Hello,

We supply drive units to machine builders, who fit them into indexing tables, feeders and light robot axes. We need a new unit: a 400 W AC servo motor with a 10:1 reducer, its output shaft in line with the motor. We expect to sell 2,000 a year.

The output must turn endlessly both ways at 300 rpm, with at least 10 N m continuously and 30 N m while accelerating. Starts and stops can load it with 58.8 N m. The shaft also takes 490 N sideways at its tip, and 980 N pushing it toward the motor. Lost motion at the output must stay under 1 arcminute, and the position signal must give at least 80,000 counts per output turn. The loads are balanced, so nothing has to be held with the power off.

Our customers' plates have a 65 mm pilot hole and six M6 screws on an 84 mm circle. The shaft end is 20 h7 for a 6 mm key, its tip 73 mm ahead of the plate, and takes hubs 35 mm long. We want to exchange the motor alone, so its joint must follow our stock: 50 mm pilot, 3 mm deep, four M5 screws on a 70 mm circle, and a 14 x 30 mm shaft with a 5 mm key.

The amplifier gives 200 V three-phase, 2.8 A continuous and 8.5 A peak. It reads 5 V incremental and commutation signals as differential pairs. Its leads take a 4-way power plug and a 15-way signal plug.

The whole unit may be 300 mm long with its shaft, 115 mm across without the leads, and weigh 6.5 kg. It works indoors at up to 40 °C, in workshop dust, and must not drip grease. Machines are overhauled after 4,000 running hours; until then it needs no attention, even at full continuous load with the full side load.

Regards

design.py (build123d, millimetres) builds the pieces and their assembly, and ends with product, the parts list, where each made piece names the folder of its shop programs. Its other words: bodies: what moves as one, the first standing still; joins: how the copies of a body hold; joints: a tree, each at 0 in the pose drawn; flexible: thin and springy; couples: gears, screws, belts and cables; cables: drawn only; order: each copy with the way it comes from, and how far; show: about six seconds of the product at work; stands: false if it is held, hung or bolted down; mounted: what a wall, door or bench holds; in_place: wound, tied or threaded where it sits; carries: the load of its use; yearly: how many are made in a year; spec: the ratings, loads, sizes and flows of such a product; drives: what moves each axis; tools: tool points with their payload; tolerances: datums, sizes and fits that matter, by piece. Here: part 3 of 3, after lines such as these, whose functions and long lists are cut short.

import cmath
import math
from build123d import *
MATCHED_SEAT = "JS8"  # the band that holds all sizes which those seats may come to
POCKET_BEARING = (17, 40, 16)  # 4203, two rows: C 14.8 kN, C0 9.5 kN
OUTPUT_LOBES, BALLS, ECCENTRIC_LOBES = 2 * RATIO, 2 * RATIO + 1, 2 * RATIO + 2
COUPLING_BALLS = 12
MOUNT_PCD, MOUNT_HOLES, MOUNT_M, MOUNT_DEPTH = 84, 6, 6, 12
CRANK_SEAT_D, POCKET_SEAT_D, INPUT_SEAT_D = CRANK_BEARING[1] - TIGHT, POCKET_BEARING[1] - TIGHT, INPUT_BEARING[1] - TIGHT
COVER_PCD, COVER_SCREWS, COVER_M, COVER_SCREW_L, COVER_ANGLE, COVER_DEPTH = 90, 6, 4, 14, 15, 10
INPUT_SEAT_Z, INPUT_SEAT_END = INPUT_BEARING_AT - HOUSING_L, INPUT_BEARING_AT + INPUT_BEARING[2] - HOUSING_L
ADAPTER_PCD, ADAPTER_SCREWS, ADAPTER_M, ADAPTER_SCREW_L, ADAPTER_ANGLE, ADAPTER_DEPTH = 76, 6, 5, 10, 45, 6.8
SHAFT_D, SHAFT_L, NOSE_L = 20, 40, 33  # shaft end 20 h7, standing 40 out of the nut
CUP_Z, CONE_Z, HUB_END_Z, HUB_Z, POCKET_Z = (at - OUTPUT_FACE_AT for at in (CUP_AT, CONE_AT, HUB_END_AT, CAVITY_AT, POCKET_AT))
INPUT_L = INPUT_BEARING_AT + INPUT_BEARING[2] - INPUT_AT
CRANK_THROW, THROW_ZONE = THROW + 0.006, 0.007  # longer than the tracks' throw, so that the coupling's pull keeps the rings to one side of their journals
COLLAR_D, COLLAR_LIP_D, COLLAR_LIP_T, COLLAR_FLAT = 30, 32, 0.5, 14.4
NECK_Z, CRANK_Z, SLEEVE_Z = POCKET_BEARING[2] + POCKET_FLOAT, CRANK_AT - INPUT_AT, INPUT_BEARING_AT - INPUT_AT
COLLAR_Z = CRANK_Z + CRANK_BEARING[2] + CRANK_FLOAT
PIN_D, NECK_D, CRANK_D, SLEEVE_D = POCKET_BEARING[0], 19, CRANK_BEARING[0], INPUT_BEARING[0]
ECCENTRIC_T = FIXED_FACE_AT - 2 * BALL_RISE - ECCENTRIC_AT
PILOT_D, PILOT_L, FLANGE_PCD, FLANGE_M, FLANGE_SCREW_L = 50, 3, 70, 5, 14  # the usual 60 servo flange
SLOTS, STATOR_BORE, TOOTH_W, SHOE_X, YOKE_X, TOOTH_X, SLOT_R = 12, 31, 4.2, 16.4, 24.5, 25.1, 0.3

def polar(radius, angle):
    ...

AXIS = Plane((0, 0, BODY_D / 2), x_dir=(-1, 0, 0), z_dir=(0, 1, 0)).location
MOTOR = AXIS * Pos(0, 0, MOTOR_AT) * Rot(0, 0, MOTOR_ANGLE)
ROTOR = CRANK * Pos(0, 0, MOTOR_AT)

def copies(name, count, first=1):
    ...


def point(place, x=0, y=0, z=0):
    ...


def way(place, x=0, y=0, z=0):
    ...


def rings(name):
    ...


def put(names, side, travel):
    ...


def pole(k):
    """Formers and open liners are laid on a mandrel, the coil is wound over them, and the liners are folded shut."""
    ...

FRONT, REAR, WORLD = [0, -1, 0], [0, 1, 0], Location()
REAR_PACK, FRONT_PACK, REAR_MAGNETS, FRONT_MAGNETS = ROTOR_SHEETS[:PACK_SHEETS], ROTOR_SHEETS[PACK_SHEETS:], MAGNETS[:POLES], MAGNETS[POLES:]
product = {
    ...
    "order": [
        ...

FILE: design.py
        *[pole(k) for k in range(SLOTS)],
        {"group": "stator", "steps": [
            {"put": ["@star"]}, *[put(f"@pole {k + 1}", way(MOTOR, *polar(1, 360 * k / SLOTS)), 15) for k in range(SLOTS)],
            put("@yoke", FRONT, 60), put("Winding board-1", REAR, 10), put("Motor frame-1", FRONT, 70)]},
        {"group": "rotor", "steps": [
            {"put": ["Motor shaft-1"]}, put("End ring-1", REAR, 85), put("@front pack", REAR, 85), put(FRONT_MAGNETS, REAR, 85),
            put("@rear pack", REAR, 60), put(REAR_MAGNETS, REAR, 60), put("End ring-2", REAR, 40),
            {"put": ["Bandage-1"], "in_place": "wound"}, put(rings("Rear bearing"), REAR, 25)]},

        {"group": "rear end", "steps": [
            {"put": ["Rear bracket-1"]}, put("Power grommet-1", way(MOTOR, x=1), 15), put("Lead clamp-1", way(MOTOR, x=1), 15), put(copies("Clamp screw", 2), way(MOTOR, x=1), 15),
            put("Earth lug-1", FRONT, 15), put("Earth washer-1", FRONT, 15), put("Small screw-1", FRONT, 20), put("Wave washer-1", FRONT, 20)]},
        {"group": "code wheel", "steps": [{"put": ["Encoder hub-1"]}, put("Code disc-1", REAR, 10)]},
        {"group": "board", "steps": [{"put": ["Encoder board-1"]}, put("Photo sensor-1", FRONT, 10), put("Reticle-1", FRONT, 10), put("Encoder socket-1", REAR, 10)]},
        {"group": "cap", "steps": [{"put": ["Encoder cap-1"]}, put("Signal grommet-1", way(MOTOR, x=-1), 15)]},
        {"group": "motor", "steps": [
            {"put": ["Front bracket-1"]}, put(rings("Front bearing"), REAR, 20), put("Bearing shim-1", REAR, 10), put("Circlip-1", REAR, 10), put("@rotor", REAR, 50), put("@stator", REAR, 90),
            put("@rear end", REAR, 30), put(copies("Through bolt", 4), REAR, 90),
            put("Encoder carrier-1", REAR, 15), put(copies("Small screw", 2, 2), REAR, 25), put("Encoder lamp-1", REAR, 15),
            put("@code wheel", REAR, 15), put("@board", REAR, 15), put(copies("Board screw", 3), REAR, 15), put("Hub screw-1", way(ROTOR, x=1), 25),
            # Phasing: direct current from U to V holds the rotor, and the carrier is turned until the U track switches there.
            put("Cap gasket-1", REAR, 25), put("@cap", REAR, 30), put(copies("Cap washer", 4), REAR, 50), put(copies("Cap screw", 4), REAR, 50),
            put("Key-1", way(ROTOR, x=1), 10), put("Motor label-1", way(MOTOR, y=1), 10)]},
        {"put": ["Housing-1"]}, put("Dowel-1", REAR, 15), put("@output", REAR, 125),
        put("Ball cage-1", REAR, 25), put(copies("Drive ball", BALLS), REAR, 25), put("@crank", REAR, 45),
        put("Coupling cage-1", REAR, 25), put(copies("Coupling ball", COUPLING_BALLS), REAR, 20), put("@cover", REAR, 25), put(copies("Cover screw", COVER_SCREWS), REAR, 25),
        # While the housing is warm, the nut stops 0.1 short of the balls. It is set to 0.07 N m of idle torque and locked only when all is cold.
        put("Taper bearing cup-1", FRONT, 75), put("@nut", FRONT, 65), put("Lock screw-1", FRONT, 15),
        put("Reducer label-1", [0, 0, 1], 15), put("Adapter plate-1", REAR, 15), put(copies("Adapter screw", ADAPTER_SCREWS), REAR, 20),
        put("@motor", REAR, 35), put(copies("Flange screw", 4), REAR, 130), put(["Signal plug-1", "Power plug-1"], [0, 0, 1], 30),
        {"put": ["Cable tie-1"], "in_place": "tied"},
    ],
    "tolerances": {  # journals and seats of the input shaft's bearings, each matched to its ring within these bands; the throw counts from the two main journals
        "Input shaft": {"datums": [[0, COLLAR_D / 2, SLEEVE_Z], [0, SLEEVE_D / 2, (SLEEVE_Z + INPUT_L) / 2], [0, PIN_D / 2, NECK_Z / 2]],
                        "features": [{"at": [0, PIN_D / 2, NECK_Z / 2], "size": "h6"}, {"at": [0, SLEEVE_D / 2, (SLEEVE_Z + INPUT_L) / 2], "size": "h6"},
                                     {"at": [CRANK_THROW, CRANK_D / 2, (CRANK_Z + COLLAR_Z) / 2], "size": "h6", "position": THROW_ZONE}]},
        "Eccentric disc": {"features": [{"at": [0, CRANK_SEAT_D / 2, ECCENTRIC_T / 2], "size": MATCHED_SEAT}]},
        "Output shaft": {"features": [{"at": [0, POCKET_SEAT_D / 2, POCKET_Z - POCKET_BEARING[2] / 2], "size": MATCHED_SEAT}]},
        "Fixed disc": {"features": [{"at": [0, INPUT_SEAT_D / 2, (INPUT_SEAT_Z + INPUT_SEAT_END) / 2], "size": MATCHED_SEAT}]},
    },
    "show": [{"move": {"output": 90}, "seconds": 1.2}, {"move": {"output": 180}, "seconds": 1.2}, {"move": {"output": 360}, "seconds": 1.6}, {"move": {"output": 0}, "seconds": 2}],
    "stands": False,
    "mounted": ["Housing-1"],
    "carries": [{"on": ["Output shaft-1"], "newtons": 490}],
    "spec": {
        "grams": 5600,
        "volts": 200, "watts": 400,
        "mates": [["Housing-1", f"PCD {MOUNT_PCD}"], ["Front bracket-1", f"PCD {FLANGE_PCD}"]],
        "loads": [{"on": "Output shaft-1", "newtons": 980, "way": REAR, "at": point(AXIS, z=-NOSE_L - SHAFT_L)}, {"joint": "output", "newton_metres": 58.8}],  # the reducer's thrust and its start-and-stop torque, half the crank bearing's static rating
    },
}
